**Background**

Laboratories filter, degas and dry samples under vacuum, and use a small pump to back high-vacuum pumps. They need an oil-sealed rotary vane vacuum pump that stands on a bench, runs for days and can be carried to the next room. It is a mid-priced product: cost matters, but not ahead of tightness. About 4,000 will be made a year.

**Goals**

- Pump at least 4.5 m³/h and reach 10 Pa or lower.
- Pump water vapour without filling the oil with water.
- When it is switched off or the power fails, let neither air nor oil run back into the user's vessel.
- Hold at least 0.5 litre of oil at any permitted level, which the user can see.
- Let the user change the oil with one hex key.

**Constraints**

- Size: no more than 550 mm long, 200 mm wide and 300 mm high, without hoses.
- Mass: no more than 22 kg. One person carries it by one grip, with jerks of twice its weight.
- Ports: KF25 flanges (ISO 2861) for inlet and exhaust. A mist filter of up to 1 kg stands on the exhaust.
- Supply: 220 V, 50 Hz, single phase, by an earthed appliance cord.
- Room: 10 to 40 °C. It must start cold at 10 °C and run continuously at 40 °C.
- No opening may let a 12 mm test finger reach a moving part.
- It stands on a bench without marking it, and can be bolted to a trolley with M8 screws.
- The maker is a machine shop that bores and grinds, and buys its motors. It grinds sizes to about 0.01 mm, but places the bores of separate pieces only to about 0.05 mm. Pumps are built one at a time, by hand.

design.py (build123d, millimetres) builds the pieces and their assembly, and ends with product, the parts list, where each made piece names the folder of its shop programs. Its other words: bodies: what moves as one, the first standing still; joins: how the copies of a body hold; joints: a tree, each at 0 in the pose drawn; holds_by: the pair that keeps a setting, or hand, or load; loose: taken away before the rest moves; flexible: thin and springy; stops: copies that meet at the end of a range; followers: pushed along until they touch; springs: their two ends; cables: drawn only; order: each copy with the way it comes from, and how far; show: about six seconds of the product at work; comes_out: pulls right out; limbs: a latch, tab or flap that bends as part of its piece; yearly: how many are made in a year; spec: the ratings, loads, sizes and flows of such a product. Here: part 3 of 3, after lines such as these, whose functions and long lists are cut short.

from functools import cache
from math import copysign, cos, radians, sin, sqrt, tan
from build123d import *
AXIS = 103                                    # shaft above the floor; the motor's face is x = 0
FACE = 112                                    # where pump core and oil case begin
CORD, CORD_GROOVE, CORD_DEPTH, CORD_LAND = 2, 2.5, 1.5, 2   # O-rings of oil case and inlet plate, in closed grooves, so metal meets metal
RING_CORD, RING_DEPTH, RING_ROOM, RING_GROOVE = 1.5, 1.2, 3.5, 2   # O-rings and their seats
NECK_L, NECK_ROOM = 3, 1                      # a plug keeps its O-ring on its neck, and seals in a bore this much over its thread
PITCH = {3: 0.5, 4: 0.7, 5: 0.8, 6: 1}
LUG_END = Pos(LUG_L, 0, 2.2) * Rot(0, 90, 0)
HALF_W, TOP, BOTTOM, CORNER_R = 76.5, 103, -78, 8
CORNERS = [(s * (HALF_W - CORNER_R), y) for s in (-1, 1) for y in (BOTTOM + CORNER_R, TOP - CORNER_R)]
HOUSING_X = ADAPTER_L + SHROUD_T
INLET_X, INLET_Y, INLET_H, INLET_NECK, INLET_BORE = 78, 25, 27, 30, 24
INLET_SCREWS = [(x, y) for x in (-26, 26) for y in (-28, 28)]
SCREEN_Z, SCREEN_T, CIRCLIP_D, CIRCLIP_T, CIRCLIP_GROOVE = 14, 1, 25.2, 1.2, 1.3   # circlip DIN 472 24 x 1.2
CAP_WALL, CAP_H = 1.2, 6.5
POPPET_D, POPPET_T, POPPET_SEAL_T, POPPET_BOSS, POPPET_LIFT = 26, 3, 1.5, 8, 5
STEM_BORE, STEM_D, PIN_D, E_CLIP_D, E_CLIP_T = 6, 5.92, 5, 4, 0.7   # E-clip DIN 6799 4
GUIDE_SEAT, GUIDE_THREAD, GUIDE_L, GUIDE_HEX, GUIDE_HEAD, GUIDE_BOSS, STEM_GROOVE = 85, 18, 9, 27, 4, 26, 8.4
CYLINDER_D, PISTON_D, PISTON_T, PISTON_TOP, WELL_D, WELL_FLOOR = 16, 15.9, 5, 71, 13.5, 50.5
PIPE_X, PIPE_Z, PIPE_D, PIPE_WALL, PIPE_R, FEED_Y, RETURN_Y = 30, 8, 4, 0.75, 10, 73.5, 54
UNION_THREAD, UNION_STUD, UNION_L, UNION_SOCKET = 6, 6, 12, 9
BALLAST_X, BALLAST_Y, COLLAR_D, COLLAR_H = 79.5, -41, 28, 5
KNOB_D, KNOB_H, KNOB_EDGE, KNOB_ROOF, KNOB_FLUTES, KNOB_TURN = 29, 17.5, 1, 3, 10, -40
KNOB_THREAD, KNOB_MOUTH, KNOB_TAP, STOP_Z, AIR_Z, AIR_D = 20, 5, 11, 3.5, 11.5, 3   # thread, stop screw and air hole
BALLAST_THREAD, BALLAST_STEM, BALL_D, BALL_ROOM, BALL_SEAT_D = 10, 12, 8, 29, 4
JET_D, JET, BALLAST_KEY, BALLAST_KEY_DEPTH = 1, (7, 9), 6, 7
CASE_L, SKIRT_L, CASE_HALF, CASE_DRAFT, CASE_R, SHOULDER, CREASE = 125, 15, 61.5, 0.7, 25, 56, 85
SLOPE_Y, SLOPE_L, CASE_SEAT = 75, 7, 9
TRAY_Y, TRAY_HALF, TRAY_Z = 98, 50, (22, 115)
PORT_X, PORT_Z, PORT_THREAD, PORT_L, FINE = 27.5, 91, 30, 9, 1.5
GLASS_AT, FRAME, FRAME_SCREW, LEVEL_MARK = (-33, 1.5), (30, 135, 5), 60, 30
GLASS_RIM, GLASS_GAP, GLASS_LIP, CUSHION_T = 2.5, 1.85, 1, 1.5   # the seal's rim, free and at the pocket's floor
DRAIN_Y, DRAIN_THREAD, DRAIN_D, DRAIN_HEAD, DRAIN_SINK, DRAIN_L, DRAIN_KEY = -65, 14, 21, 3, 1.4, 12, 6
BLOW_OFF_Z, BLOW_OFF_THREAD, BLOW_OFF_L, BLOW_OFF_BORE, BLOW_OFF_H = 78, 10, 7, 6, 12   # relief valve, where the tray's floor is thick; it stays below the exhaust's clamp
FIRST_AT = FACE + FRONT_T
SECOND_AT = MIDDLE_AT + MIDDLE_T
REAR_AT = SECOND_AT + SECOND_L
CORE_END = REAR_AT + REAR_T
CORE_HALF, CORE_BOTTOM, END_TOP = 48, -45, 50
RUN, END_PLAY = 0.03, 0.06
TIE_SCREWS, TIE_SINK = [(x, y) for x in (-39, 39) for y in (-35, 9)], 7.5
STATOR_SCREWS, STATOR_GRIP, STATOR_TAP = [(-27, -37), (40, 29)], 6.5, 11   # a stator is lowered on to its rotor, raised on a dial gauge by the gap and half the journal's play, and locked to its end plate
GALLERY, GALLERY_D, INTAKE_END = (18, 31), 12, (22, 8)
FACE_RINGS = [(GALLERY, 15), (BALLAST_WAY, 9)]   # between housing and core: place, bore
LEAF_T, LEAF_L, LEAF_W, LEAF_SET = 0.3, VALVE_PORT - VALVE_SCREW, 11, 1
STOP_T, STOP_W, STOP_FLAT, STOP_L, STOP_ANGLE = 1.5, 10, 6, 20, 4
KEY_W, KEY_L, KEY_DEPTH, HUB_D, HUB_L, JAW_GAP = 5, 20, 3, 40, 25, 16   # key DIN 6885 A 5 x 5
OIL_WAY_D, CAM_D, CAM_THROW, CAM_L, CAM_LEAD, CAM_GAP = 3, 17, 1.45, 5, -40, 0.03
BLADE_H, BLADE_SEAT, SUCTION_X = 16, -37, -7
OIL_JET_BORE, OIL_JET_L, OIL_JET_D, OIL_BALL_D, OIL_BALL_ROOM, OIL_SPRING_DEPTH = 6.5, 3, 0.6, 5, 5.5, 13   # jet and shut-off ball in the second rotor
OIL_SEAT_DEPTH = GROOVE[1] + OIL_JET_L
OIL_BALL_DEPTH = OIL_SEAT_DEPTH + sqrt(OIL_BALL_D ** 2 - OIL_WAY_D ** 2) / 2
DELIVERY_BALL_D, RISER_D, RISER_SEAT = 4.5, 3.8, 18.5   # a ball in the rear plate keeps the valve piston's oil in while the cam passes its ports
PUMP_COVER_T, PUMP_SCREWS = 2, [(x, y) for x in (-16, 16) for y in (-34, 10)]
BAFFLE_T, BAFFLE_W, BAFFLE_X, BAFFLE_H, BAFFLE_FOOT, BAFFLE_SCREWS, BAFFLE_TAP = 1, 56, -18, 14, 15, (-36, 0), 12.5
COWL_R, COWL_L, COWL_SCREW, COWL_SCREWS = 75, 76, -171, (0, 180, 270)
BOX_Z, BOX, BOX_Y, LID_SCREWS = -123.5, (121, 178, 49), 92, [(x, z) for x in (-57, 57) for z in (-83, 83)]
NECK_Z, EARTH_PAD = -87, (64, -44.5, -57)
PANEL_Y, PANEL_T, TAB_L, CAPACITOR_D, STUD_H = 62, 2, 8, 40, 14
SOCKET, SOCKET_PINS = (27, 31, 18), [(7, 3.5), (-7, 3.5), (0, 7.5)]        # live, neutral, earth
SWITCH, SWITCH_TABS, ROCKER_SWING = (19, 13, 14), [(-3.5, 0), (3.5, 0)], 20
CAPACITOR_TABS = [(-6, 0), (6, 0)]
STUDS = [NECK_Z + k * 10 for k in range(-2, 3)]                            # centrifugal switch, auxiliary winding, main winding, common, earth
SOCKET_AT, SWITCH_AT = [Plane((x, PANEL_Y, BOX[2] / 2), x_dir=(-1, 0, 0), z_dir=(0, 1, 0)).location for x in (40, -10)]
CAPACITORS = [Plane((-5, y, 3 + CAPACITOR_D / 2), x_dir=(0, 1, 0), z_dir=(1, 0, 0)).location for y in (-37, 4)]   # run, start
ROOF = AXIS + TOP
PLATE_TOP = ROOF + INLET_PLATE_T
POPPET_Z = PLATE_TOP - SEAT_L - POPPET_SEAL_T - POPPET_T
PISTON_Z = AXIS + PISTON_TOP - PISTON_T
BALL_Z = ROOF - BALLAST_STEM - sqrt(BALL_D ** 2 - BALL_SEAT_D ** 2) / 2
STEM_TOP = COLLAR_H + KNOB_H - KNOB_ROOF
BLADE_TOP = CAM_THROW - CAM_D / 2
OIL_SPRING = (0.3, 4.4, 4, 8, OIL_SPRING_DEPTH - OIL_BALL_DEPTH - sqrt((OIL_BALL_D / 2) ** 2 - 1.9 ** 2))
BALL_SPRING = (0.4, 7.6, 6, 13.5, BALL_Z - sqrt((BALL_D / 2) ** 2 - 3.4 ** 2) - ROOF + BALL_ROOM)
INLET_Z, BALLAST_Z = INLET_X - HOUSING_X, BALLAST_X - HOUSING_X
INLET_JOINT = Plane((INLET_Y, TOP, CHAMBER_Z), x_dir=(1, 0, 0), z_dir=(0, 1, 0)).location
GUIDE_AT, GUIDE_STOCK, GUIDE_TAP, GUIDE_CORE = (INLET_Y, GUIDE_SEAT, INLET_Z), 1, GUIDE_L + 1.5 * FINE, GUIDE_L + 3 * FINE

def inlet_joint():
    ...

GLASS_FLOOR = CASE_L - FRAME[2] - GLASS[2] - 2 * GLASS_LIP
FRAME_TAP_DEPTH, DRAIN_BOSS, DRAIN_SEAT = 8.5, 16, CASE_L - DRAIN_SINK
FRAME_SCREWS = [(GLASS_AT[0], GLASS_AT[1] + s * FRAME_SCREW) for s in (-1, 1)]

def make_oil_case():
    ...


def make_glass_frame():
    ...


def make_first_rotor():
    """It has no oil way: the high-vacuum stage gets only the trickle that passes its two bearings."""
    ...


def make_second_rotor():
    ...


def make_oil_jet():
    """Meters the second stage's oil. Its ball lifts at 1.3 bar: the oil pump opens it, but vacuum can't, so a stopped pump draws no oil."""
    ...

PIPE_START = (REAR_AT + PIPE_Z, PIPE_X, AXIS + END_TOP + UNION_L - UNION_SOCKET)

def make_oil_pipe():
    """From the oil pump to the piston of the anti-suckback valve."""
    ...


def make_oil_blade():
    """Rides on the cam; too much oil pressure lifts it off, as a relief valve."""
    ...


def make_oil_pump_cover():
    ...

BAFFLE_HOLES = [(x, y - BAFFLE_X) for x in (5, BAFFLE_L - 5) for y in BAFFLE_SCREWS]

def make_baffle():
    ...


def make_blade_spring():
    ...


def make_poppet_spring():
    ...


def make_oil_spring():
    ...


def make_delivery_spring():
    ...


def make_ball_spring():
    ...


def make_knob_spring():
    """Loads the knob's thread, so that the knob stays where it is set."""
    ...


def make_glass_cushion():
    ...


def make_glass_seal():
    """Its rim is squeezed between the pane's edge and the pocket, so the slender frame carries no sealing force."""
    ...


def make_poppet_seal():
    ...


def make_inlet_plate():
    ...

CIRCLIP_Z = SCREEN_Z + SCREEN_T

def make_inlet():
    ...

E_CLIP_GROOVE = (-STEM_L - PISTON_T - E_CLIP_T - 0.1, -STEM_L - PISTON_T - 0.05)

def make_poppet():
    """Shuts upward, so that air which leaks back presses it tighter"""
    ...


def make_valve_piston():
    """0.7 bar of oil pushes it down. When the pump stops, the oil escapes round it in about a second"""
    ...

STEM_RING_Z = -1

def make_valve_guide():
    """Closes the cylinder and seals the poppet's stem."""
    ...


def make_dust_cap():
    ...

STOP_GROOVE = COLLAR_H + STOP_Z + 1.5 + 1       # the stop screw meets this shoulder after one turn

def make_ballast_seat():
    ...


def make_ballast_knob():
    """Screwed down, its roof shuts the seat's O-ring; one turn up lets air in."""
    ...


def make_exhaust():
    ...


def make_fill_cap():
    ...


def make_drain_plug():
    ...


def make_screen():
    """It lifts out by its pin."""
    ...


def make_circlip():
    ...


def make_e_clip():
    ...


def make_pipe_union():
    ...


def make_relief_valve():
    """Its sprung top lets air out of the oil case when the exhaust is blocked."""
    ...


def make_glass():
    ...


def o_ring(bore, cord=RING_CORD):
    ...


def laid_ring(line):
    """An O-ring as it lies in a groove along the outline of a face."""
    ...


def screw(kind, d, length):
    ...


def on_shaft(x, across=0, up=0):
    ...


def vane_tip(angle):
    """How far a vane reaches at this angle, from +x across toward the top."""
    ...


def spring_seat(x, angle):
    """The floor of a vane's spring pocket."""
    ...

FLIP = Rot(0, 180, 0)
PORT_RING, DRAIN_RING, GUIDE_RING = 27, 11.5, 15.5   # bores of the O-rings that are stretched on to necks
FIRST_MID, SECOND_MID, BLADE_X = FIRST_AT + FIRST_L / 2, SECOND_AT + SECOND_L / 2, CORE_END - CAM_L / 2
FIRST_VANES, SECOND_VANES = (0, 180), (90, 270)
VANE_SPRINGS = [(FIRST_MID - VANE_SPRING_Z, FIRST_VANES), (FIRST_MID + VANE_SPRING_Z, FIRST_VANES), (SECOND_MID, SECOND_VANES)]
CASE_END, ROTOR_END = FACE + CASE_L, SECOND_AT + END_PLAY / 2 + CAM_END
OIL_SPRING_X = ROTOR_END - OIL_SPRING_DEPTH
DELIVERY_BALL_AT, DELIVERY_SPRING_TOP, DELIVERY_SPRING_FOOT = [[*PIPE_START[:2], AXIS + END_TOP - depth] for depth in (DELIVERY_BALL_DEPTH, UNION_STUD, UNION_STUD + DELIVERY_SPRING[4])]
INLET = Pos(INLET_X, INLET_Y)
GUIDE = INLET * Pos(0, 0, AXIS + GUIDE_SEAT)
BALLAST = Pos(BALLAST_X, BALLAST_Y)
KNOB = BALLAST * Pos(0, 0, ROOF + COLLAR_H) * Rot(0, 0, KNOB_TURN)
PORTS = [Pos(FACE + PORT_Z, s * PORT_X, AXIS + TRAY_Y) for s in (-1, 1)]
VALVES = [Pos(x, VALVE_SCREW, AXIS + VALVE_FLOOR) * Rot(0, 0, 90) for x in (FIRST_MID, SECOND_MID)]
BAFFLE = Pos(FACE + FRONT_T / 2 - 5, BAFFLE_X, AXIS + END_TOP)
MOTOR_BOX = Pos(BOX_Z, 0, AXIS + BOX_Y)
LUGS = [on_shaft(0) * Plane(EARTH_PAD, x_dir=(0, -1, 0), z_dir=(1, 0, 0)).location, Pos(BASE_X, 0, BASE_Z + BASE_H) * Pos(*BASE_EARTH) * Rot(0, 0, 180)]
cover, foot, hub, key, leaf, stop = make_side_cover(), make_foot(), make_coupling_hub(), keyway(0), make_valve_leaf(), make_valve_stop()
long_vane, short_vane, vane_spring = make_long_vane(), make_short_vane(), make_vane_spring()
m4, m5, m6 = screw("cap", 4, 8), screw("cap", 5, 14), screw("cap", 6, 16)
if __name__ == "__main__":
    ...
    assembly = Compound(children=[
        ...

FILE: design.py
        *[on_shaft(x, *at) * way * screw("cap", 5, 16) for x, way in ((FIRST_AT - STATOR_GRIP, FLIP), (REAR_AT + STATOR_GRIP, Pos())) for at in STATOR_SCREWS],  # Stator screw
        *[on_shaft(CORE_END - TIE_SINK, *at) * screw("cap", 6, 110) for at in TIE_SCREWS],  # Tie screw
        on_shaft(FIRST_AT + END_PLAY / 2) * make_first_rotor(),  # First rotor-1
        on_shaft(SECOND_AT + END_PLAY / 2) * Rot(0, 0, 90) * make_second_rotor(),  # Second rotor-1
        on_shaft(ROTOR_END - OIL_SEAT_DEPTH) * make_oil_jet(),  # Oil jet-1

        on_shaft(ROTOR_END - OIL_BALL_DEPTH) * Sphere(OIL_BALL_D / 2),  # Oil ball-1
        on_shaft(OIL_SPRING_X) * make_oil_spring(),  # Oil spring-1
        Pos(PIPE_START) * make_oil_pipe(),  # Oil pipe-1
        *[at * make_pipe_union() for at in (Pos(*PIPE_START[:2], AXIS + END_TOP), on_shaft(FACE, PIPE_X, FEED_Y))],  # Pipe union

        Pos(*DELIVERY_BALL_AT) * Sphere(DELIVERY_BALL_D / 2),  # Delivery ball-1
        Pos(*DELIVERY_SPRING_FOOT) * make_delivery_spring(),  # Delivery spring-1
        *[on_shaft(FIRST_MID) * Rot(0, 0, a) * Pos(vane_tip(a), 0) * long_vane for a in FIRST_VANES],  # Long vane
        *[on_shaft(SECOND_MID) * Rot(0, 0, a) * Pos(vane_tip(a), 0) * short_vane for a in SECOND_VANES],  # Short vane
        *[spring_seat(x, pair[0]) * vane_spring for x, pair in VANE_SPRINGS],  # Vane spring
        on_shaft(BLADE_X, 0, BLADE_TOP) * Rot(0, 0, 90) * make_oil_blade(),  # Oil blade-1
        Pos(BLADE_X, 0, AXIS + BLADE_SEAT) * make_blade_spring(),  # Blade spring-1
        on_shaft(CORE_END) * make_oil_pump_cover(),  # Oil pump cover-1
        *[on_shaft(CORE_END + PUMP_COVER_T, *at) * screw("button", 4, 8) for at in PUMP_SCREWS],  # Oil pump screw
        *[at * leaf for at in VALVES],  # Valve leaf

        *[at * Pos(0, 0, LEAF_T) * stop for at in VALVES],  # Valve stop
        *[at * Pos(0, 0, LEAF_T + STOP_T) * m4 for at in VALVES],  # Valve screw
        BAFFLE * make_baffle(),  # Baffle-1
        *[BAFFLE * Pos(x, y, BAFFLE_T) * screw("cap", 4, 12) for x, y in BAFFLE_HOLES],  # Baffle screw
        on_shaft(FACE) * make_oil_case(),  # Oil case-1
        *[on_shaft(FACE + CASE_SEAT, *at) * screw("cap", 6, 20) for at in CORNERS],  # Case screw
        on_shaft(FACE + GLASS_FLOOR, *GLASS_AT) * make_glass_seal(),  # Glass seal-1
        on_shaft(FACE + GLASS_FLOOR + GLASS_LIP, *GLASS_AT) * make_glass(),  # Sight glass-1
        on_shaft(CASE_END - FRAME[2] - (GLASS_LIP + CUSHION_T) / 2, *GLASS_AT) * make_glass_cushion(),  # Glass cushion-1
        on_shaft(CASE_END - FRAME[2], *GLASS_AT) * make_glass_frame(),  # Glass frame-1
        *[on_shaft(CASE_END - 0.1, *at) * screw("sunk", 5, 12) for at in FRAME_SCREWS],  # Frame screw
        on_shaft(FACE + DRAIN_SEAT, 0, DRAIN_Y) * make_drain_plug(),  # Drain plug-1
        on_shaft(FACE + DRAIN_SEAT - NECK_L / 2, 0, DRAIN_Y) * o_ring(DRAIN_RING, CORD),  # Drain ring-1
        PORTS[0] * Rot(0, 0, KNOB_TURN) * make_exhaust(),  # Exhaust-1
        PORTS[1] * make_fill_cap(),  # Fill cap-1
        *[at * Pos(0, 0, -NECK_L / 2) * o_ring(PORT_RING, CORD) for at in PORTS],  # Port ring
        Pos(FACE + BLOW_OFF_Z, 0, AXIS + TRAY_Y) * make_relief_valve(),  # Relief valve-1
        INLET * Pos(0, 0, AXIS + WELL_FLOOR) * make_poppet_spring(),  # Poppet spring-1
        INLET * Pos(0, 0, PISTON_Z) * make_valve_piston(),  # Valve piston-1
        INLET * Pos(0, 0, POPPET_Z + E_CLIP_GROOVE[1] - E_CLIP_T) * make_e_clip(),  # Piston clip-1
        GUIDE * make_valve_guide(),  # Valve guide-1
        GUIDE * Pos(0, 0, -NECK_L / 2) * o_ring(GUIDE_RING, CORD),  # Guide ring-1
        GUIDE * Pos(0, 0, STEM_RING_Z) * o_ring(STEM_BORE),  # Stem ring-1
        INLET * Pos(0, 0, POPPET_Z) * make_poppet(),  # Poppet-1
        INLET * Pos(0, 0, POPPET_Z + POPPET_T) * make_poppet_seal(),  # Poppet seal-1
        on_shaft(HOUSING_X) * INLET_JOINT * laid_ring(inlet_joint()),  # Inlet gasket-1
        INLET * Pos(0, 0, ROOF) * make_inlet_plate(),  # Inlet plate-1
        *[INLET * Pos(x, y, PLATE_TOP) * m5 for x, y in INLET_SCREWS],  # Inlet screw
        INLET * Pos(0, 0, PLATE_TOP) * make_inlet(),  # Inlet-1
        INLET * Pos(0, 0, PLATE_TOP + SCREEN_Z) * make_screen(),  # Inlet screen-1
        INLET * Pos(0, 0, PLATE_TOP + CIRCLIP_Z) * make_circlip(),  # Screen clip-1
        INLET * Pos(0, 0, PLATE_TOP + INLET_H + CAP_WALL - CAP_H) * make_dust_cap(),  # Dust cap-1
        BALLAST * Pos(0, 0, ROOF - BALL_ROOM) * make_ball_spring(),  # Ball spring-1
        BALLAST * Pos(0, 0, BALL_Z) * Sphere(BALL_D / 2),  # Ball-1
        BALLAST * Pos(0, 0, ROOF) * make_ballast_seat(),  # Ballast seat-1
        *[BALLAST * Pos(0, 0, ROOF + z - RING_DEPTH / 2) * o_ring(BALLAST_THREAD) for z in (0, STEM_TOP)],  # Ballast ring
        BALLAST * Pos(0, 0, ROOF + JET[1]) * make_knob_spring(),  # Knob spring-1
        KNOB * make_ballast_knob(),  # Ballast knob-1
        KNOB * Pos(KNOB_D / 2 - 0.1, 0, STOP_Z) * Rot(0, 90, 0) * screw("set", 3, 6),  # Stop screw-1
    ])

WHITE, IRON, BRIGHT, BLACK, ANODISED = "#e4e4e7 paint", "cast iron", "stainless steel", "#18181a plastic", "#1c1c1e anodised"
MOTOR = ("single-phase capacitor-start pump motor, IEC 71 frame, square flange 130, 220 V 50 Hz 400 W 1440 rpm, starting torque 4.8 Nm, "
         "with terminal box, 20 uF run and 75 uF start capacitor, centrifugal switch and thermal protector")
ROCKER_SWITCH = "snap-in rocker switch 19 x 13, 250 V 10 A"
COUPLING = "jaw coupling size 19, bores 14"
ALONG, AGAINST, ABOVE, BELOW = [1, 0, 0], [-1, 0, 0], [0, 0, 1], [0, 0, -1]
NEAR, FAR = [0, -1, 0], [0, 1, 0]


def made(name, material, finish, **more):
    return {name: {"folder": name.lower().replace(" ", "_"), "material": material, "finish": finish, **more}}


def thread(male, d, pitch, a, b):
    return {"male": male, "d": d, "pitch": pitch, "from": a, "to": b}


def copies(name, count):
    return [f"{name}-{k + 1}" for k in range(count)]


def put(names, way, travel=30):
    return {"put": names.split(", ") if isinstance(names, str) else names, "from": way, "travel": travel}


def outward(angle):
    return [0, round(cos(radians(angle))), round(sin(radians(angle)))]


def terminals(place, spots, z):
    """Where wires leave a part, and which way."""
    return [(Vector((place * Pos(x, y, z)).position), Plane(place).z_dir * copysign(1, z)) for x, y in spots]


def wire(colour, a, b):
    return {"d": 2.4, "finish": colour + " plastic", "through": [["frame", list(a[0]), list(a[1])], ["frame", list(b[0]), list(-b[1])]]}


LIVE, NEUTRAL, EARTH = terminals(MOTOR_BOX * SOCKET_AT, SOCKET_PINS, -SOCKET[2] - TAB_L)
SWITCH_IN, SWITCH_OUT = terminals(MOTOR_BOX * SWITCH_AT, SWITCH_TABS, -SWITCH[2] - TAB_L)
(RUN_IN, RUN_OUT), (START_IN, START_OUT) = [terminals(MOTOR_BOX * at, CAPACITOR_TABS, TAB_L) for at in CAPACITORS]
STARTER, AUXILIARY, MAIN, COMMON, FRAME_STUD = terminals(Pos(0, 0, AXIS + BOX_Y), [(x, 0) for x in STUDS], STUD_H)
MOTOR_LUG, BASE_LUG = [terminals(at * LUG_END, [(0, 0)], 0)[0] for at in LUGS]
VANE_COPIES = list(zip(copies("Long vane", 2) + copies("Short vane", 2), FIRST_VANES + SECOND_VANES, [FIRST_MID] * 2 + [SECOND_MID] * 2, ["First stator-1"] * 2 + ["Second stator-1"] * 2))
KNOB_SIDE = [cos(radians(KNOB_TURN)), sin(radians(KNOB_TURN)), 0]

product = {
    "name": "Two-stage rotary vane vacuum pump",
    "yearly": 4000,
    "pieces": {
        **made("Base", "aluminium A380", WHITE), **made("Adapter", "aluminium A380", WHITE), **made("Handle", "aluminium A380", WHITE),
        **made("Housing", "aluminium A356", WHITE, threads=[thread(False, BALLAST_THREAD, 1, [BALLAST_Y, TOP - RING_DEPTH, BALLAST_Z], [BALLAST_Y, TOP - BALLAST_STEM - 2, BALLAST_Z]),
                                                           thread(False, GUIDE_THREAD, FINE, *[[INLET_Y, GUIDE_SEAT - depth, INLET_Z] for depth in (NECK_L, GUIDE_TAP)])]),
        **made("Oil case", "aluminium A380", WHITE, threads=[
            *[thread(False, PORT_THREAD, FINE, [x, TRAY_Y - NECK_L, PORT_Z], [x, TRAY_Y - 8, PORT_Z]) for x in (-PORT_X, PORT_X)],
            thread(False, DRAIN_THREAD, FINE, [0, DRAIN_Y, DRAIN_SEAT - NECK_L], [0, DRAIN_Y, CASE_L - DRAIN_BOSS]),
            thread(False, BLOW_OFF_THREAD, 1, [0, TRAY_Y, BLOW_OFF_Z], [0, TRAY_Y - BLOW_OFF_L, BLOW_OFF_Z])]),
        **made("Glass frame", "aluminium A380", WHITE), **made("Side cover", "aluminium 6063-T6", WHITE),
        **made("Front plate", IRON, IRON), **made("First stator", IRON, IRON), **made("Middle plate", IRON, IRON),
        **made("Second stator", IRON, IRON), **made("Rear plate", IRON, IRON),
        **made("First rotor", "alloy steel 42CrMo4", "steel"), **made("Second rotor", "alloy steel 42CrMo4", "steel"),
        **made("Long vane", "phenolic laminate", "brown plastic"), **made("Short vane", "phenolic laminate", "brown plastic"),
        **made("Oil blade", "phenolic laminate", "brown plastic"), **made("Oil pump cover", "steel DC01", "steel"),
        **made("Valve leaf", "stainless spring steel 301", BRIGHT, flexible=True), **made("Valve stop", "steel DC01", "steel"), **made("Baffle", "steel DC01", "steel"),
        **made("Vane spring", "spring steel", "steel"), **made("Blade spring", "spring steel", "steel"),
        **made("Poppet spring", "stainless steel 304", BRIGHT), **made("Ball spring", "stainless steel 304", BRIGHT), **made("Knob spring", "stainless steel 304", BRIGHT),
        **made("Glass cushion", "foam", "black rubber"), **made("Glass seal", "rubber NBR", "black rubber"),
        **made("Poppet seal", "rubber FKM", "black rubber"),
        **made("Inlet plate", "stainless steel 304", "chrome"), **made("Inlet", "stainless steel 304", "chrome"),
        **made("Poppet", "aluminium 6061-T6", "aluminium"), **made("Dust cap", "LDPE", "clear", flexible=True),
        **made("Ballast seat", "brass C360", "nickel", threads=[
            thread(True, BALLAST_THREAD, 1, [0, 0, -2], [0, 0, -BALLAST_STEM]), thread(True, KNOB_THREAD, 1, [0, 0, STOP_GROOVE], [0, 0, STOP_GROOVE + 3])]),
        **made("Ballast knob", "aluminium 6061-T6", ANODISED, threads=[thread(False, KNOB_THREAD, 1, [0, 0, KNOB_MOUTH], [0, 0, KNOB_TAP])]),
        **made("Exhaust", "aluminium 6061-T6", ANODISED, threads=[thread(True, PORT_THREAD, FINE, [0, 0, -NECK_L], [0, 0, -PORT_L])]),
        **made("Fill cap", "PA6-GF30", BLACK, threads=[thread(True, PORT_THREAD, FINE, [0, 0, -NECK_L], [0, 0, -PORT_L])]),
        **made("Drain plug", "free-cutting steel 11SMnPb30", "blackened steel", threads=[thread(True, DRAIN_THREAD, FINE, [0, 0, -NECK_L], [0, 0, -DRAIN_L])]),
        **made("Valve guide", "brass C360", "brass", threads=[thread(True, GUIDE_THREAD, FINE, [0, 0, -NECK_L], [0, 0, -GUIDE_L])]),
        **made("Valve piston", "brass C360", "brass"), **made("Oil jet", "brass C360", "brass"), **made("Oil spring", "spring steel", "steel"), **made("Oil pipe", "copper", "copper"),
        **made("Fan", "PA6-GF30", BLACK), **made("Fan shroud", "galvanised steel DX51D", "zinc steel"), **made("Delivery spring", "spring steel", "steel"),
        "Motor": {"bought": MOTOR, "finish": "#121214 paint", "material": "aluminium", "grams": 6600, "threads": [
            thread(False, 4, PITCH[4], *[[r * cos(radians(a)), r * sin(radians(a)), COWL_SCREW] for r in (COWL_R - 1.2, COWL_R - 9)]) for a in COWL_SCREWS]
            + [thread(False, 4, PITCH[4], list(EARTH_PAD), [EARTH_PAD[0] - 9, *EARTH_PAD[1:]])]},
        "Motor shaft": {"bought": MOTOR, "finish": "steel", "material": "steel", "grams": 500},
        "Motor cowl": {"bought": MOTOR, "finish": "#121214 paint", "material": "steel", "grams": 300},
        "Motor box": {"bought": MOTOR, "finish": "#2a2a2d plastic", "material": "ABS V0", "grams": 200,
                      "threads": [thread(False, 4, PITCH[4], [z, x, BOX[2]], [z, x, BOX[2] - 10]) for x, z in LID_SCREWS]},
        "Capacitor": {"bought": MOTOR, "finish": "white plastic", "material": "PP V0", "grams": 90},
        "Start capacitor": {"bought": MOTOR, "finish": BLACK, "material": "PP V0", "grams": 90},
        "Mains socket": {"bought": "snap-in mains inlet socket IEC 60320 C14, 250 V 10 A, with drawer and fuse 5x20 T6.3 A", "finish": BLACK, "material": "PA6 V0", "grams": 14},
        "Earth lug": {"bought": "toothed ring terminal M4 for 1.5 mm2", "finish": "tin", "material": "copper", "grams": 1},
        "Switch": {"bought": ROCKER_SWITCH, "finish": BLACK, "material": "PA6 V0", "grams": 4},
        "Rocker": {"bought": ROCKER_SWITCH, "finish": "red plastic", "material": "PA6 V0", "grams": 1},
        "Motor lid": {"bought": MOTOR, "finish": "#2a2a2d plastic", "material": "ABS V0", "grams": 70},
        "Coupling hub": {"bought": COUPLING + ", hub", "finish": "aluminium", "material": "aluminium", "grams": 80,
                         "threads": [thread(False, 5, PITCH[5], [0, HUB_D / 2, -HUB_L / 2], [0, 9.3, -HUB_L / 2])]},
        "Coupling spider": {"bought": COUPLING + ", spider", "finish": "orange rubber", "material": "TPU", "grams": 10},
        "Key": {"bought": "parallel key DIN 6885 A 5x5x20", "finish": "steel", "material": "steel C45"},
        "Shaft seal": {"bought": "radial shaft seal 20x32x7 FKM", "finish": "brown rubber", "material": "rubber FKM", "grams": 6},
        "Sight glass": {"bought": "borosilicate pane 21 x 103 x 3, edges ground", "finish": "clear", "material": "glass"},
        "Inlet screen": {"bought": "framed stainless mesh screen with lifting pin, for a bore of 24", "finish": BRIGHT, "material": "stainless steel 304", "grams": 1},
        "Screen clip": {"bought": "stainless circlip DIN 472 for a bore of 24", "finish": BRIGHT, "material": "stainless spring steel 301", "flexible": True},
        "Piston clip": {"bought": "DIN6799 4", "finish": "steel", "flexible": True},
        "Pipe union": {"bought": "straight compression union M6 for 4 mm pipe", "finish": "brass", "material": "brass",
                       "threads": [thread(True, UNION_THREAD, PITCH[UNION_THREAD], [0, 0, 0], [0, 0, -UNION_STUD])]},
        "Relief valve": {"bought": "screw-in relief valve M10x1, opens at 0.2 bar, passes 6 m3/h of air at 0.3 bar", "finish": "brass", "material": "brass",
                         "threads": [thread(True, BLOW_OFF_THREAD, 1, [0, 0, 0], [0, 0, -BLOW_OFF_L])]},
        "Case gasket": {"bought": "O-ring, bore 180, cord 2", "finish": "black rubber", "material": "rubber NBR"},
        "Inlet gasket": {"bought": "O-ring, bore 54, cord 2", "finish": "black rubber", "material": "rubber NBR"},
        "Foot": {"bought": "screw-on rubber foot 24 x 8 with steel washer", "finish": "black rubber", "material": "rubber"},

        **{name: {"bought": size, "finish": "zinc steel" if "screw" in name else "steel"} for size, names in {
            "ISO7380 M5x12": ["Foot screw"], "ISO7380 M5x14": ["Cover screw"], "ISO7380 M4x8": ["Oil pump screw"], "ISO10642 M5x12": ["Frame screw"],
            "ISO4762 M6x16": ["Base screw", "Adapter screw"], "ISO4762 M6x20": ["Case screw", "Motor screw"],
            "ISO4762 M6x110": ["Tie screw"], "ISO4762 M5x14": ["Handle screw"], "ISO4762 M5x16": ["Stator screw"], "ISO4762 M4x8": ["Valve screw"], "ISO4762 M4x12": ["Baffle screw"],
            "ISO7045 M4x12": ["Lid screw"], "ISO7045 M4x5": ["Earth screw"], "ISO4026 M5x16": ["Hub screw"], "ISO4026 M3x6": ["Stop screw"],
            "ISO2338 6x20": ["Adapter dowel"], "ISO2338 6x75": ["Front dowel"], "ISO2338 6x35": ["Rear dowel"], "BALL 8": ["Ball"], "BALL 5": ["Oil ball"], "BALL 4.5": ["Delivery ball"]}.items() for name in names},
        "Inlet screw": {"bought": "ISO4762 M5x14 A2", "material": "stainless steel 304", "finish": BRIGHT},   # of the plate's own metal
        "Lock washer": {"bought": "serrated lock washer DIN 6798 A 4.3", "finish": "blackened steel", "material": "spring steel"},
        "Cowl screw": {"bought": "ISO7045 M4x8", "finish": "blackened steel"},   # these and the lid's screws come fitted to the motor
        **{name: {"bought": f"ORING {bore}x{RING_CORD}", "material": "rubber NBR"} for name, bore in (
            ("Stem ring", STEM_BORE), ("Ballast ring", BALLAST_THREAD), ("Gallery ring", FACE_RINGS[0][1]), ("Passage ring", FACE_RINGS[1][1]))},
        **{name: {"bought": f"ORING {bore}x{CORD}", "material": "rubber NBR"} for name, bore in (("Port ring", PORT_RING), ("Drain ring", DRAIN_RING), ("Guide ring", GUIDE_RING))},
    },
    "bodies": {   # the spider gives a little, and the second rotor floats on its tang
        "frame": ["Housing-1"],
        "shaft": ["Motor shaft-1", *copies("Coupling hub", 2), "Coupling spider-1", *copies("Key", 2), *copies("Hub screw", 2), "Fan-1", "First rotor-1", "Second rotor-1", "Oil jet-1"],
        **{name.lower(): [name] for name, *_ in VANE_COPIES},
        "blade": ["Oil blade-1"], "poppet": ["Poppet-1", "Poppet seal-1", "Valve piston-1", "Piston clip-1"], "ball": ["Ball-1"], "oil ball": ["Oil ball-1"], "delivery ball": ["Delivery ball-1"], "rocker": ["Rocker-1"],
        "knob": ["Ballast knob-1", "Stop screw-1"], "fill cap": ["Fill cap-1", "Port ring-2"], "drain plug": ["Drain plug-1", "Drain ring-1"], "dust cap": ["Dust cap-1"],
    },
    "joins": [   # the screws of core, hubs and knob, the unions, the relief valve and the ballast seat are set with thread locker, and the core's four joints with flange sealant
        ["Inlet-1", "Inlet plate-1", "weld"], ["Screen clip-1", "Inlet-1", "snap"], ["Shaft seal-1", "Housing-1", "press"],
        ["Piston clip-1", "Poppet-1", "snap"], ["Oil jet-1", "Second rotor-1", "press"], ["Fan-1", "Coupling hub-2", "press"],
        *[["Oil pipe-1", name, "crimp"] for name in copies("Pipe union", 2)],
        ["Poppet seal-1", "Poppet-1", "snap"],   # stretched over the poppet's button
        ["Mains socket-1", "Motor box-1", "snap"], ["Switch-1", "Motor box-1", "snap"],
        *[[name, "Housing-1", "press"] for name in copies("Adapter dowel", 2)],
        *[[name, f"{end} plate-1", "press"] for end in ("Front", "Rear") for name in copies(f"{end} dowel", 2)],
    ],

    "joints": [
        {"name": "switch", "type": "hinge", "on": "frame", "moves": "rocker", "at": list((MOTOR_BOX * SWITCH_AT).position), "axis": ABOVE, "range": [0, ROCKER_SWING],
         "holds_by": ["Switch-1", "Rocker-1"]},
        {"name": "shaft", "type": "hinge", "on": "frame", "moves": "shaft", "at": [FIRST_MID, 0, AXIS], "axis": AGAINST},
        *[{"name": name.lower(), "type": "slide", "on": "shaft", "moves": name.lower(), "at": [x, 0, AXIS], "axis": outward(a),
           "range": [vane_tip(90) - vane_tip(a) - 0.1, vane_tip(270) - vane_tip(a) + 0.1]} for name, a, x, _ in VANE_COPIES],
        {"name": "blade", "type": "slide", "on": "frame", "moves": "blade", "at": [BLADE_X, 0, AXIS + BLADE_TOP], "axis": ABOVE, "range": [-2 * CAM_THROW - 0.1, 0.1]},
        {"name": "poppet", "type": "slide", "on": "frame", "moves": "poppet", "at": [INLET_X, INLET_Y, POPPET_Z], "axis": ABOVE,
         "range": [-POPPET_LIFT, 0], "holds_by": "load"},
        {"name": "oil valve", "type": "slide", "on": "shaft", "moves": "oil ball", "at": [ROTOR_END - OIL_BALL_DEPTH, 0, AXIS], "axis": AGAINST, "range": [0, 0.8], "holds_by": "load"},
        {"name": "delivery valve", "type": "slide", "on": "frame", "moves": "delivery ball", "at": DELIVERY_BALL_AT, "axis": ABOVE, "range": [0, 4], "holds_by": "load"},
        {"name": "check ball", "type": "slide", "on": "frame", "moves": "ball", "at": [BALLAST_X, BALLAST_Y, BALL_Z], "axis": BELOW, "range": [0, 1.5], "holds_by": "load"},
        {"name": "ballast", "type": "screw", "on": "frame", "moves": "knob", "at": [BALLAST_X, BALLAST_Y, ROOF], "axis": ABOVE, "pitch": 1, "range": [0, 360],
         "holds_by": ["Ballast seat-1", "Ballast knob-1"]},
        {"name": "fill cap", "type": "screw", "on": "frame", "moves": "fill cap", "at": list(PORTS[1].position), "axis": ABOVE, "pitch": FINE, "range": [0, 360 * PORT_L / FINE], "comes_out": True},
        {"name": "drain plug", "type": "screw", "on": "frame", "moves": "drain plug", "at": [FACE + DRAIN_SEAT, 0, AXIS + DRAIN_Y], "axis": ALONG, "pitch": FINE, "range": [0, 360 * DRAIN_L / FINE], "comes_out": True},
        {"name": "dust cap", "type": "slide", "on": "frame", "moves": "dust cap", "at": [INLET_X, INLET_Y, PLATE_TOP + INLET_H], "axis": ABOVE, "range": [0, 30], "loose": True},
    ],
    "stops": [
        {"joint": "poppet", "at": 0, "between": ["Poppet seal-1", "Inlet-1"]},
        {"joint": "poppet", "at": -POPPET_LIFT, "between": ["Valve piston-1", "Housing-1"]},
        {"joint": "oil valve", "at": 0, "between": ["Oil ball-1", "Oil jet-1"]},
        {"joint": "delivery valve", "at": 0, "between": ["Delivery ball-1", "Rear plate-1"]},
        {"joint": "check ball", "at": 0, "between": ["Ball-1", "Ballast seat-1"]},
        {"joint": "ballast", "at": 0, "between": ["Ballast knob-1", "Ballast seat-1"]},
        {"joint": "ballast", "at": 360, "between": ["Stop screw-1", "Ballast seat-1"]},
    ],
    "followers": [
        *[{"joint": name.lower(), "between": [name, bore], "toward": 1} for name, _, _, bore in VANE_COPIES],
        {"joint": "blade", "between": ["Oil blade-1", "Second rotor-1"], "toward": 1},
    ],
    "springs": [
        *[{"copy": name, **{end: [f"{kind} vane-{k + 1}", list(spring_seat(x, pair[k]).position)] for k, end in enumerate(("from", "to"))}}
          for name, kind, (x, pair) in zip(copies("Vane spring", 3), ("long", "long", "short"), VANE_SPRINGS)],
        {"copy": "Blade spring-1", "from": ["frame", [BLADE_X, 0, AXIS + BLADE_SEAT]], "to": ["blade", [BLADE_X, 0, AXIS + BLADE_TOP - BLADE_H]]},
        {"copy": "Poppet spring-1", "from": ["frame", [INLET_X, INLET_Y, AXIS + WELL_FLOOR]], "to": ["poppet", [INLET_X, INLET_Y, PISTON_Z]]},
        {"copy": "Oil spring-1", "from": ["shaft", [OIL_SPRING_X, 0, AXIS]], "to": ["oil ball", [OIL_SPRING_X + OIL_SPRING[4], 0, AXIS]]},
        {"copy": "Delivery spring-1", "from": ["frame", DELIVERY_SPRING_TOP], "to": ["delivery ball", DELIVERY_SPRING_FOOT]},
        {"copy": "Ball spring-1", "from": ["frame", [BALLAST_X, BALLAST_Y, ROOF - BALL_ROOM]], "to": ["ball", [BALLAST_X, BALLAST_Y, ROOF - BALL_ROOM + BALL_SPRING[4]]]},
        {"copy": "Knob spring-1", "from": ["frame", [BALLAST_X, BALLAST_Y, ROOF + JET[1]]], "to": ["knob", [BALLAST_X, BALLAST_Y, ROOF + STEM_TOP]]},
    ],
    "cables": [
        wire("brown", LIVE, SWITCH_IN), wire("brown", SWITCH_OUT, MAIN), wire("blue", NEUTRAL, COMMON), wire("green", EARTH, FRAME_STUD),
        wire("black", RUN_IN, MAIN), wire("black", RUN_OUT, AUXILIARY), wire("red", START_IN, MAIN), wire("red", START_OUT, STARTER), wire("green", MOTOR_LUG, BASE_LUG),
    ],
    "limbs": [{"name": name.lower(), "of": name, "box": [[STOP_FLAT, -LEAF_W, -1], [LEAF_L + LEAF_W, LEAF_W, 1]], "at": list((at * Pos(STOP_FLAT, 0, LEAF_T / 2)).position),
               "axis": ALONG, "range": [0, STOP_ANGLE]} for name, at in zip(copies("Valve leaf", 2), VALVES)],
    "order": [
        {"put": ["Housing-1"]},
        put("Shaft seal-1", ALONG), put(copies("Adapter dowel", 2), AGAINST), put("Case gasket-1, Gallery ring-1, Passage ring-1", ALONG), put("Pipe union-2", ALONG),
        {"group": "core", "steps": [
            {"put": ["First stator-1"]},
            {"group": "first", "steps": [{"put": ["First rotor-1"]}, put("Long vane-1", FAR), put(copies("Vane spring", 2), NEAR, 50), put("Long vane-2", NEAR)]},
            {"group": "front plate", "steps": [{"put": ["Front plate-1"]}, put(copies("Front dowel", 2), ALONG)]},
            put("@first", AGAINST, 70), put("@front plate", AGAINST, 140), put(copies("Stator screw", 4)[:2], AGAINST), put("Middle plate-1", ALONG, 60),
            {"group": "second", "steps": [
                {"put": ["Second rotor-1"]}, put("Oil spring-1", ALONG), put("Oil ball-1", ALONG), put("Oil jet-1", ALONG),
                put("Short vane-1", ABOVE), put("Vane spring-3", BELOW, 50), put("Short vane-2", BELOW)]},
            {"group": "rear plate", "steps": [{"put": ["Rear plate-1"]}, put(copies("Rear dowel", 2), AGAINST),
                                              put("Delivery ball-1", ABOVE), put("Delivery spring-1", ABOVE), put("Pipe union-1", ABOVE)]},
            {"group": "second stage", "steps": [{"put": ["Second stator-1"]}, put("@second", ALONG, 50), put("@rear plate", ALONG, 50), put(copies("Stator screw", 4)[2:], ALONG)]},
            put("@second stage", ALONG), put("Oil blade-1", ALONG), put("Blade spring-1", ALONG),
            put("Oil pump cover-1", ALONG), put(copies("Oil pump screw", 4), ALONG),
            put(copies("Valve leaf", 2), ABOVE), put(copies("Valve stop", 2), ABOVE), put(copies("Valve screw", 2), ABOVE),
            put("Baffle-1", ABOVE), put(copies("Baffle screw", 4), ABOVE), put("Oil pipe-1", ABOVE)]},
        put("@core", ALONG, 100), put(copies("Tie screw", 4), ALONG, 120),
        {"group": "case", "steps": [
            {"put": ["Oil case-1"]}, {"group": "pane", "steps": [{"put": ["Sight glass-1"]}, put("Glass seal-1", AGAINST)]},
            put("@pane", ALONG), put("Glass cushion-1", ALONG), put("Glass frame-1", ALONG),
            put(copies("Frame screw", 2), ALONG),
            *[{"group": plug, "steps": [{"put": [plug]}, put(ring, way)]} for plug, ring, way in (
                ("Drain plug-1", "Drain ring-1", AGAINST), ("Exhaust-1", "Port ring-1", BELOW), ("Fill cap-1", "Port ring-2", BELOW))],
            put("@Drain plug-1", ALONG), put("@Exhaust-1", ABOVE), put("@Fill cap-1", ABOVE), put("Relief valve-1", ABOVE)]},
        put("@case", ALONG, 130), put(copies("Case screw", 4), ALONG, 140),
        {"group": "guide", "steps": [{"put": ["Valve guide-1"]}, put("Stem ring-1", ABOVE), put("Guide ring-1", BELOW)]},
        {"group": "poppet", "steps": [{"put": ["Poppet-1"]}, put("Poppet seal-1", ABOVE), put("@guide", BELOW, 40), put("Valve piston-1", BELOW), put("Piston clip-1", AGAINST)]},
        {"group": "inlet", "steps": [{"put": ["Inlet plate-1"]}, put("Inlet-1", ABOVE), put("Inlet screen-1", ABOVE), put("Screen clip-1", ABOVE)]},
        put("Poppet spring-1", ABOVE, 60), put("@poppet", ABOVE, 50), put("Inlet gasket-1", ABOVE), put("@inlet", ABOVE), put(copies("Inlet screw", 4), ABOVE),
        put("Ball spring-1", ABOVE), put("Ball-1", ABOVE), put("Ballast ring-1", ABOVE), put("Ballast seat-1", ABOVE), put("Ballast ring-2", ABOVE),
        put("Knob spring-1", ABOVE), put("Ballast knob-1", ABOVE), put("Stop screw-1", KNOB_SIDE, 10),
        {"group": "fan", "steps": [{"put": ["Coupling hub-2"]}, put("Fan-1", ALONG, 40)]},
        put("Key-2", ABOVE, 10), put("@fan", AGAINST, 50), put("Hub screw-2", ABOVE, 18), put("Coupling spider-1", AGAINST), put("Fan shroud-1", AGAINST),
        put("Adapter-1", AGAINST), put(copies("Adapter screw", 4), AGAINST, 50),
        {"group": "motor", "steps": [
            {"put": ["Motor-1", "Motor shaft-1", "Motor cowl-1", "Motor box-1", "Capacitor-1", "Start capacitor-1"]},
            put("Mains socket-1", FAR), put("Switch-1, Rocker-1", FAR), put("Motor lid-1", ABOVE), put(copies("Lid screw", 4), ABOVE),
            *[put([name], outward(a)) for kind in ("Lock washer", "Cowl screw") for a, name in zip(COWL_SCREWS, copies(kind, 3))],
            put("Earth lug-1", FAR), put("Earth screw-1", FAR), put("Key-1", ABOVE, 10), put("Coupling hub-1", ALONG), put("Hub screw-1", ABOVE, 18)]},
        put("@motor", AGAINST, 60), *[{"put": copies("Motor screw", 4)[k:k + 2], "path": [[-23, 0, 0], [0, side, 0]]} for k, side in ((0, -40), (2, 40))],
        put("Handle-1", ABOVE), put(copies("Handle screw", 2), ABOVE, 70),
        put("Side cover-1", FAR), put("Side cover-2", NEAR), put(copies("Cover screw", 4)[:2], FAR), put(copies("Cover screw", 4)[2:], NEAR),
        {"group": "base", "steps": [{"put": ["Base-1"]}, put("Earth lug-2", ABOVE), put("Earth screw-2", ABOVE), put(copies("Foot", 4), BELOW), put(copies("Foot screw", 4), BELOW)]},
        put("@base", BELOW), put(copies("Base screw", 4), BELOW), put("Dust cap-1", ABOVE),
    ],
    "show": [
        {"move": {"dust cap": 30}, "seconds": 0.8},
        {"move": {"ballast": 360}, "seconds": 0.8},
        {"move": {"switch": ROCKER_SWING, "oil valve": 0.5, "delivery valve": 1, "check ball": 1, "poppet": -POPPET_LIFT, "valve leaf-1": STOP_ANGLE, "valve leaf-2": STOP_ANGLE}, "seconds": 0.3},
        {"move": {"shaft": 1440}, "seconds": 3.5, "steady": True},
        {"move": {"switch": 0, "oil valve": 0, "delivery valve": 0, "check ball": 0, "poppet": 0, "valve leaf-1": 0, "valve leaf-2": 0}, "seconds": 0.3},
        {"move": {"ballast": 0}, "seconds": 0.6},
    ],
    "spec": {"volts": 220, "watts": 400, "size": [478, 170, 252], "grams": 19100,   # watts at the shaft; it draws about 600
             # The gas goes on through both stages to the exhaust, but the vanes always part it from the inlet
             "flows": [{"of": "air", "in": [INLET_X, INLET_Y, PLATE_TOP + 2], "out": [FIRST_AT + 10, GALLERY[0], AXIS + GALLERY[1]], "open": {"poppet": -POPPET_LIFT}, "shut": {"poppet": 0}, "bore": 8}],
             "loads": [{"joint": "shaft", "newton_metres": 2.7}, {"on": "Handle-1", "newtons": 200, "way": ABOVE}]},
}
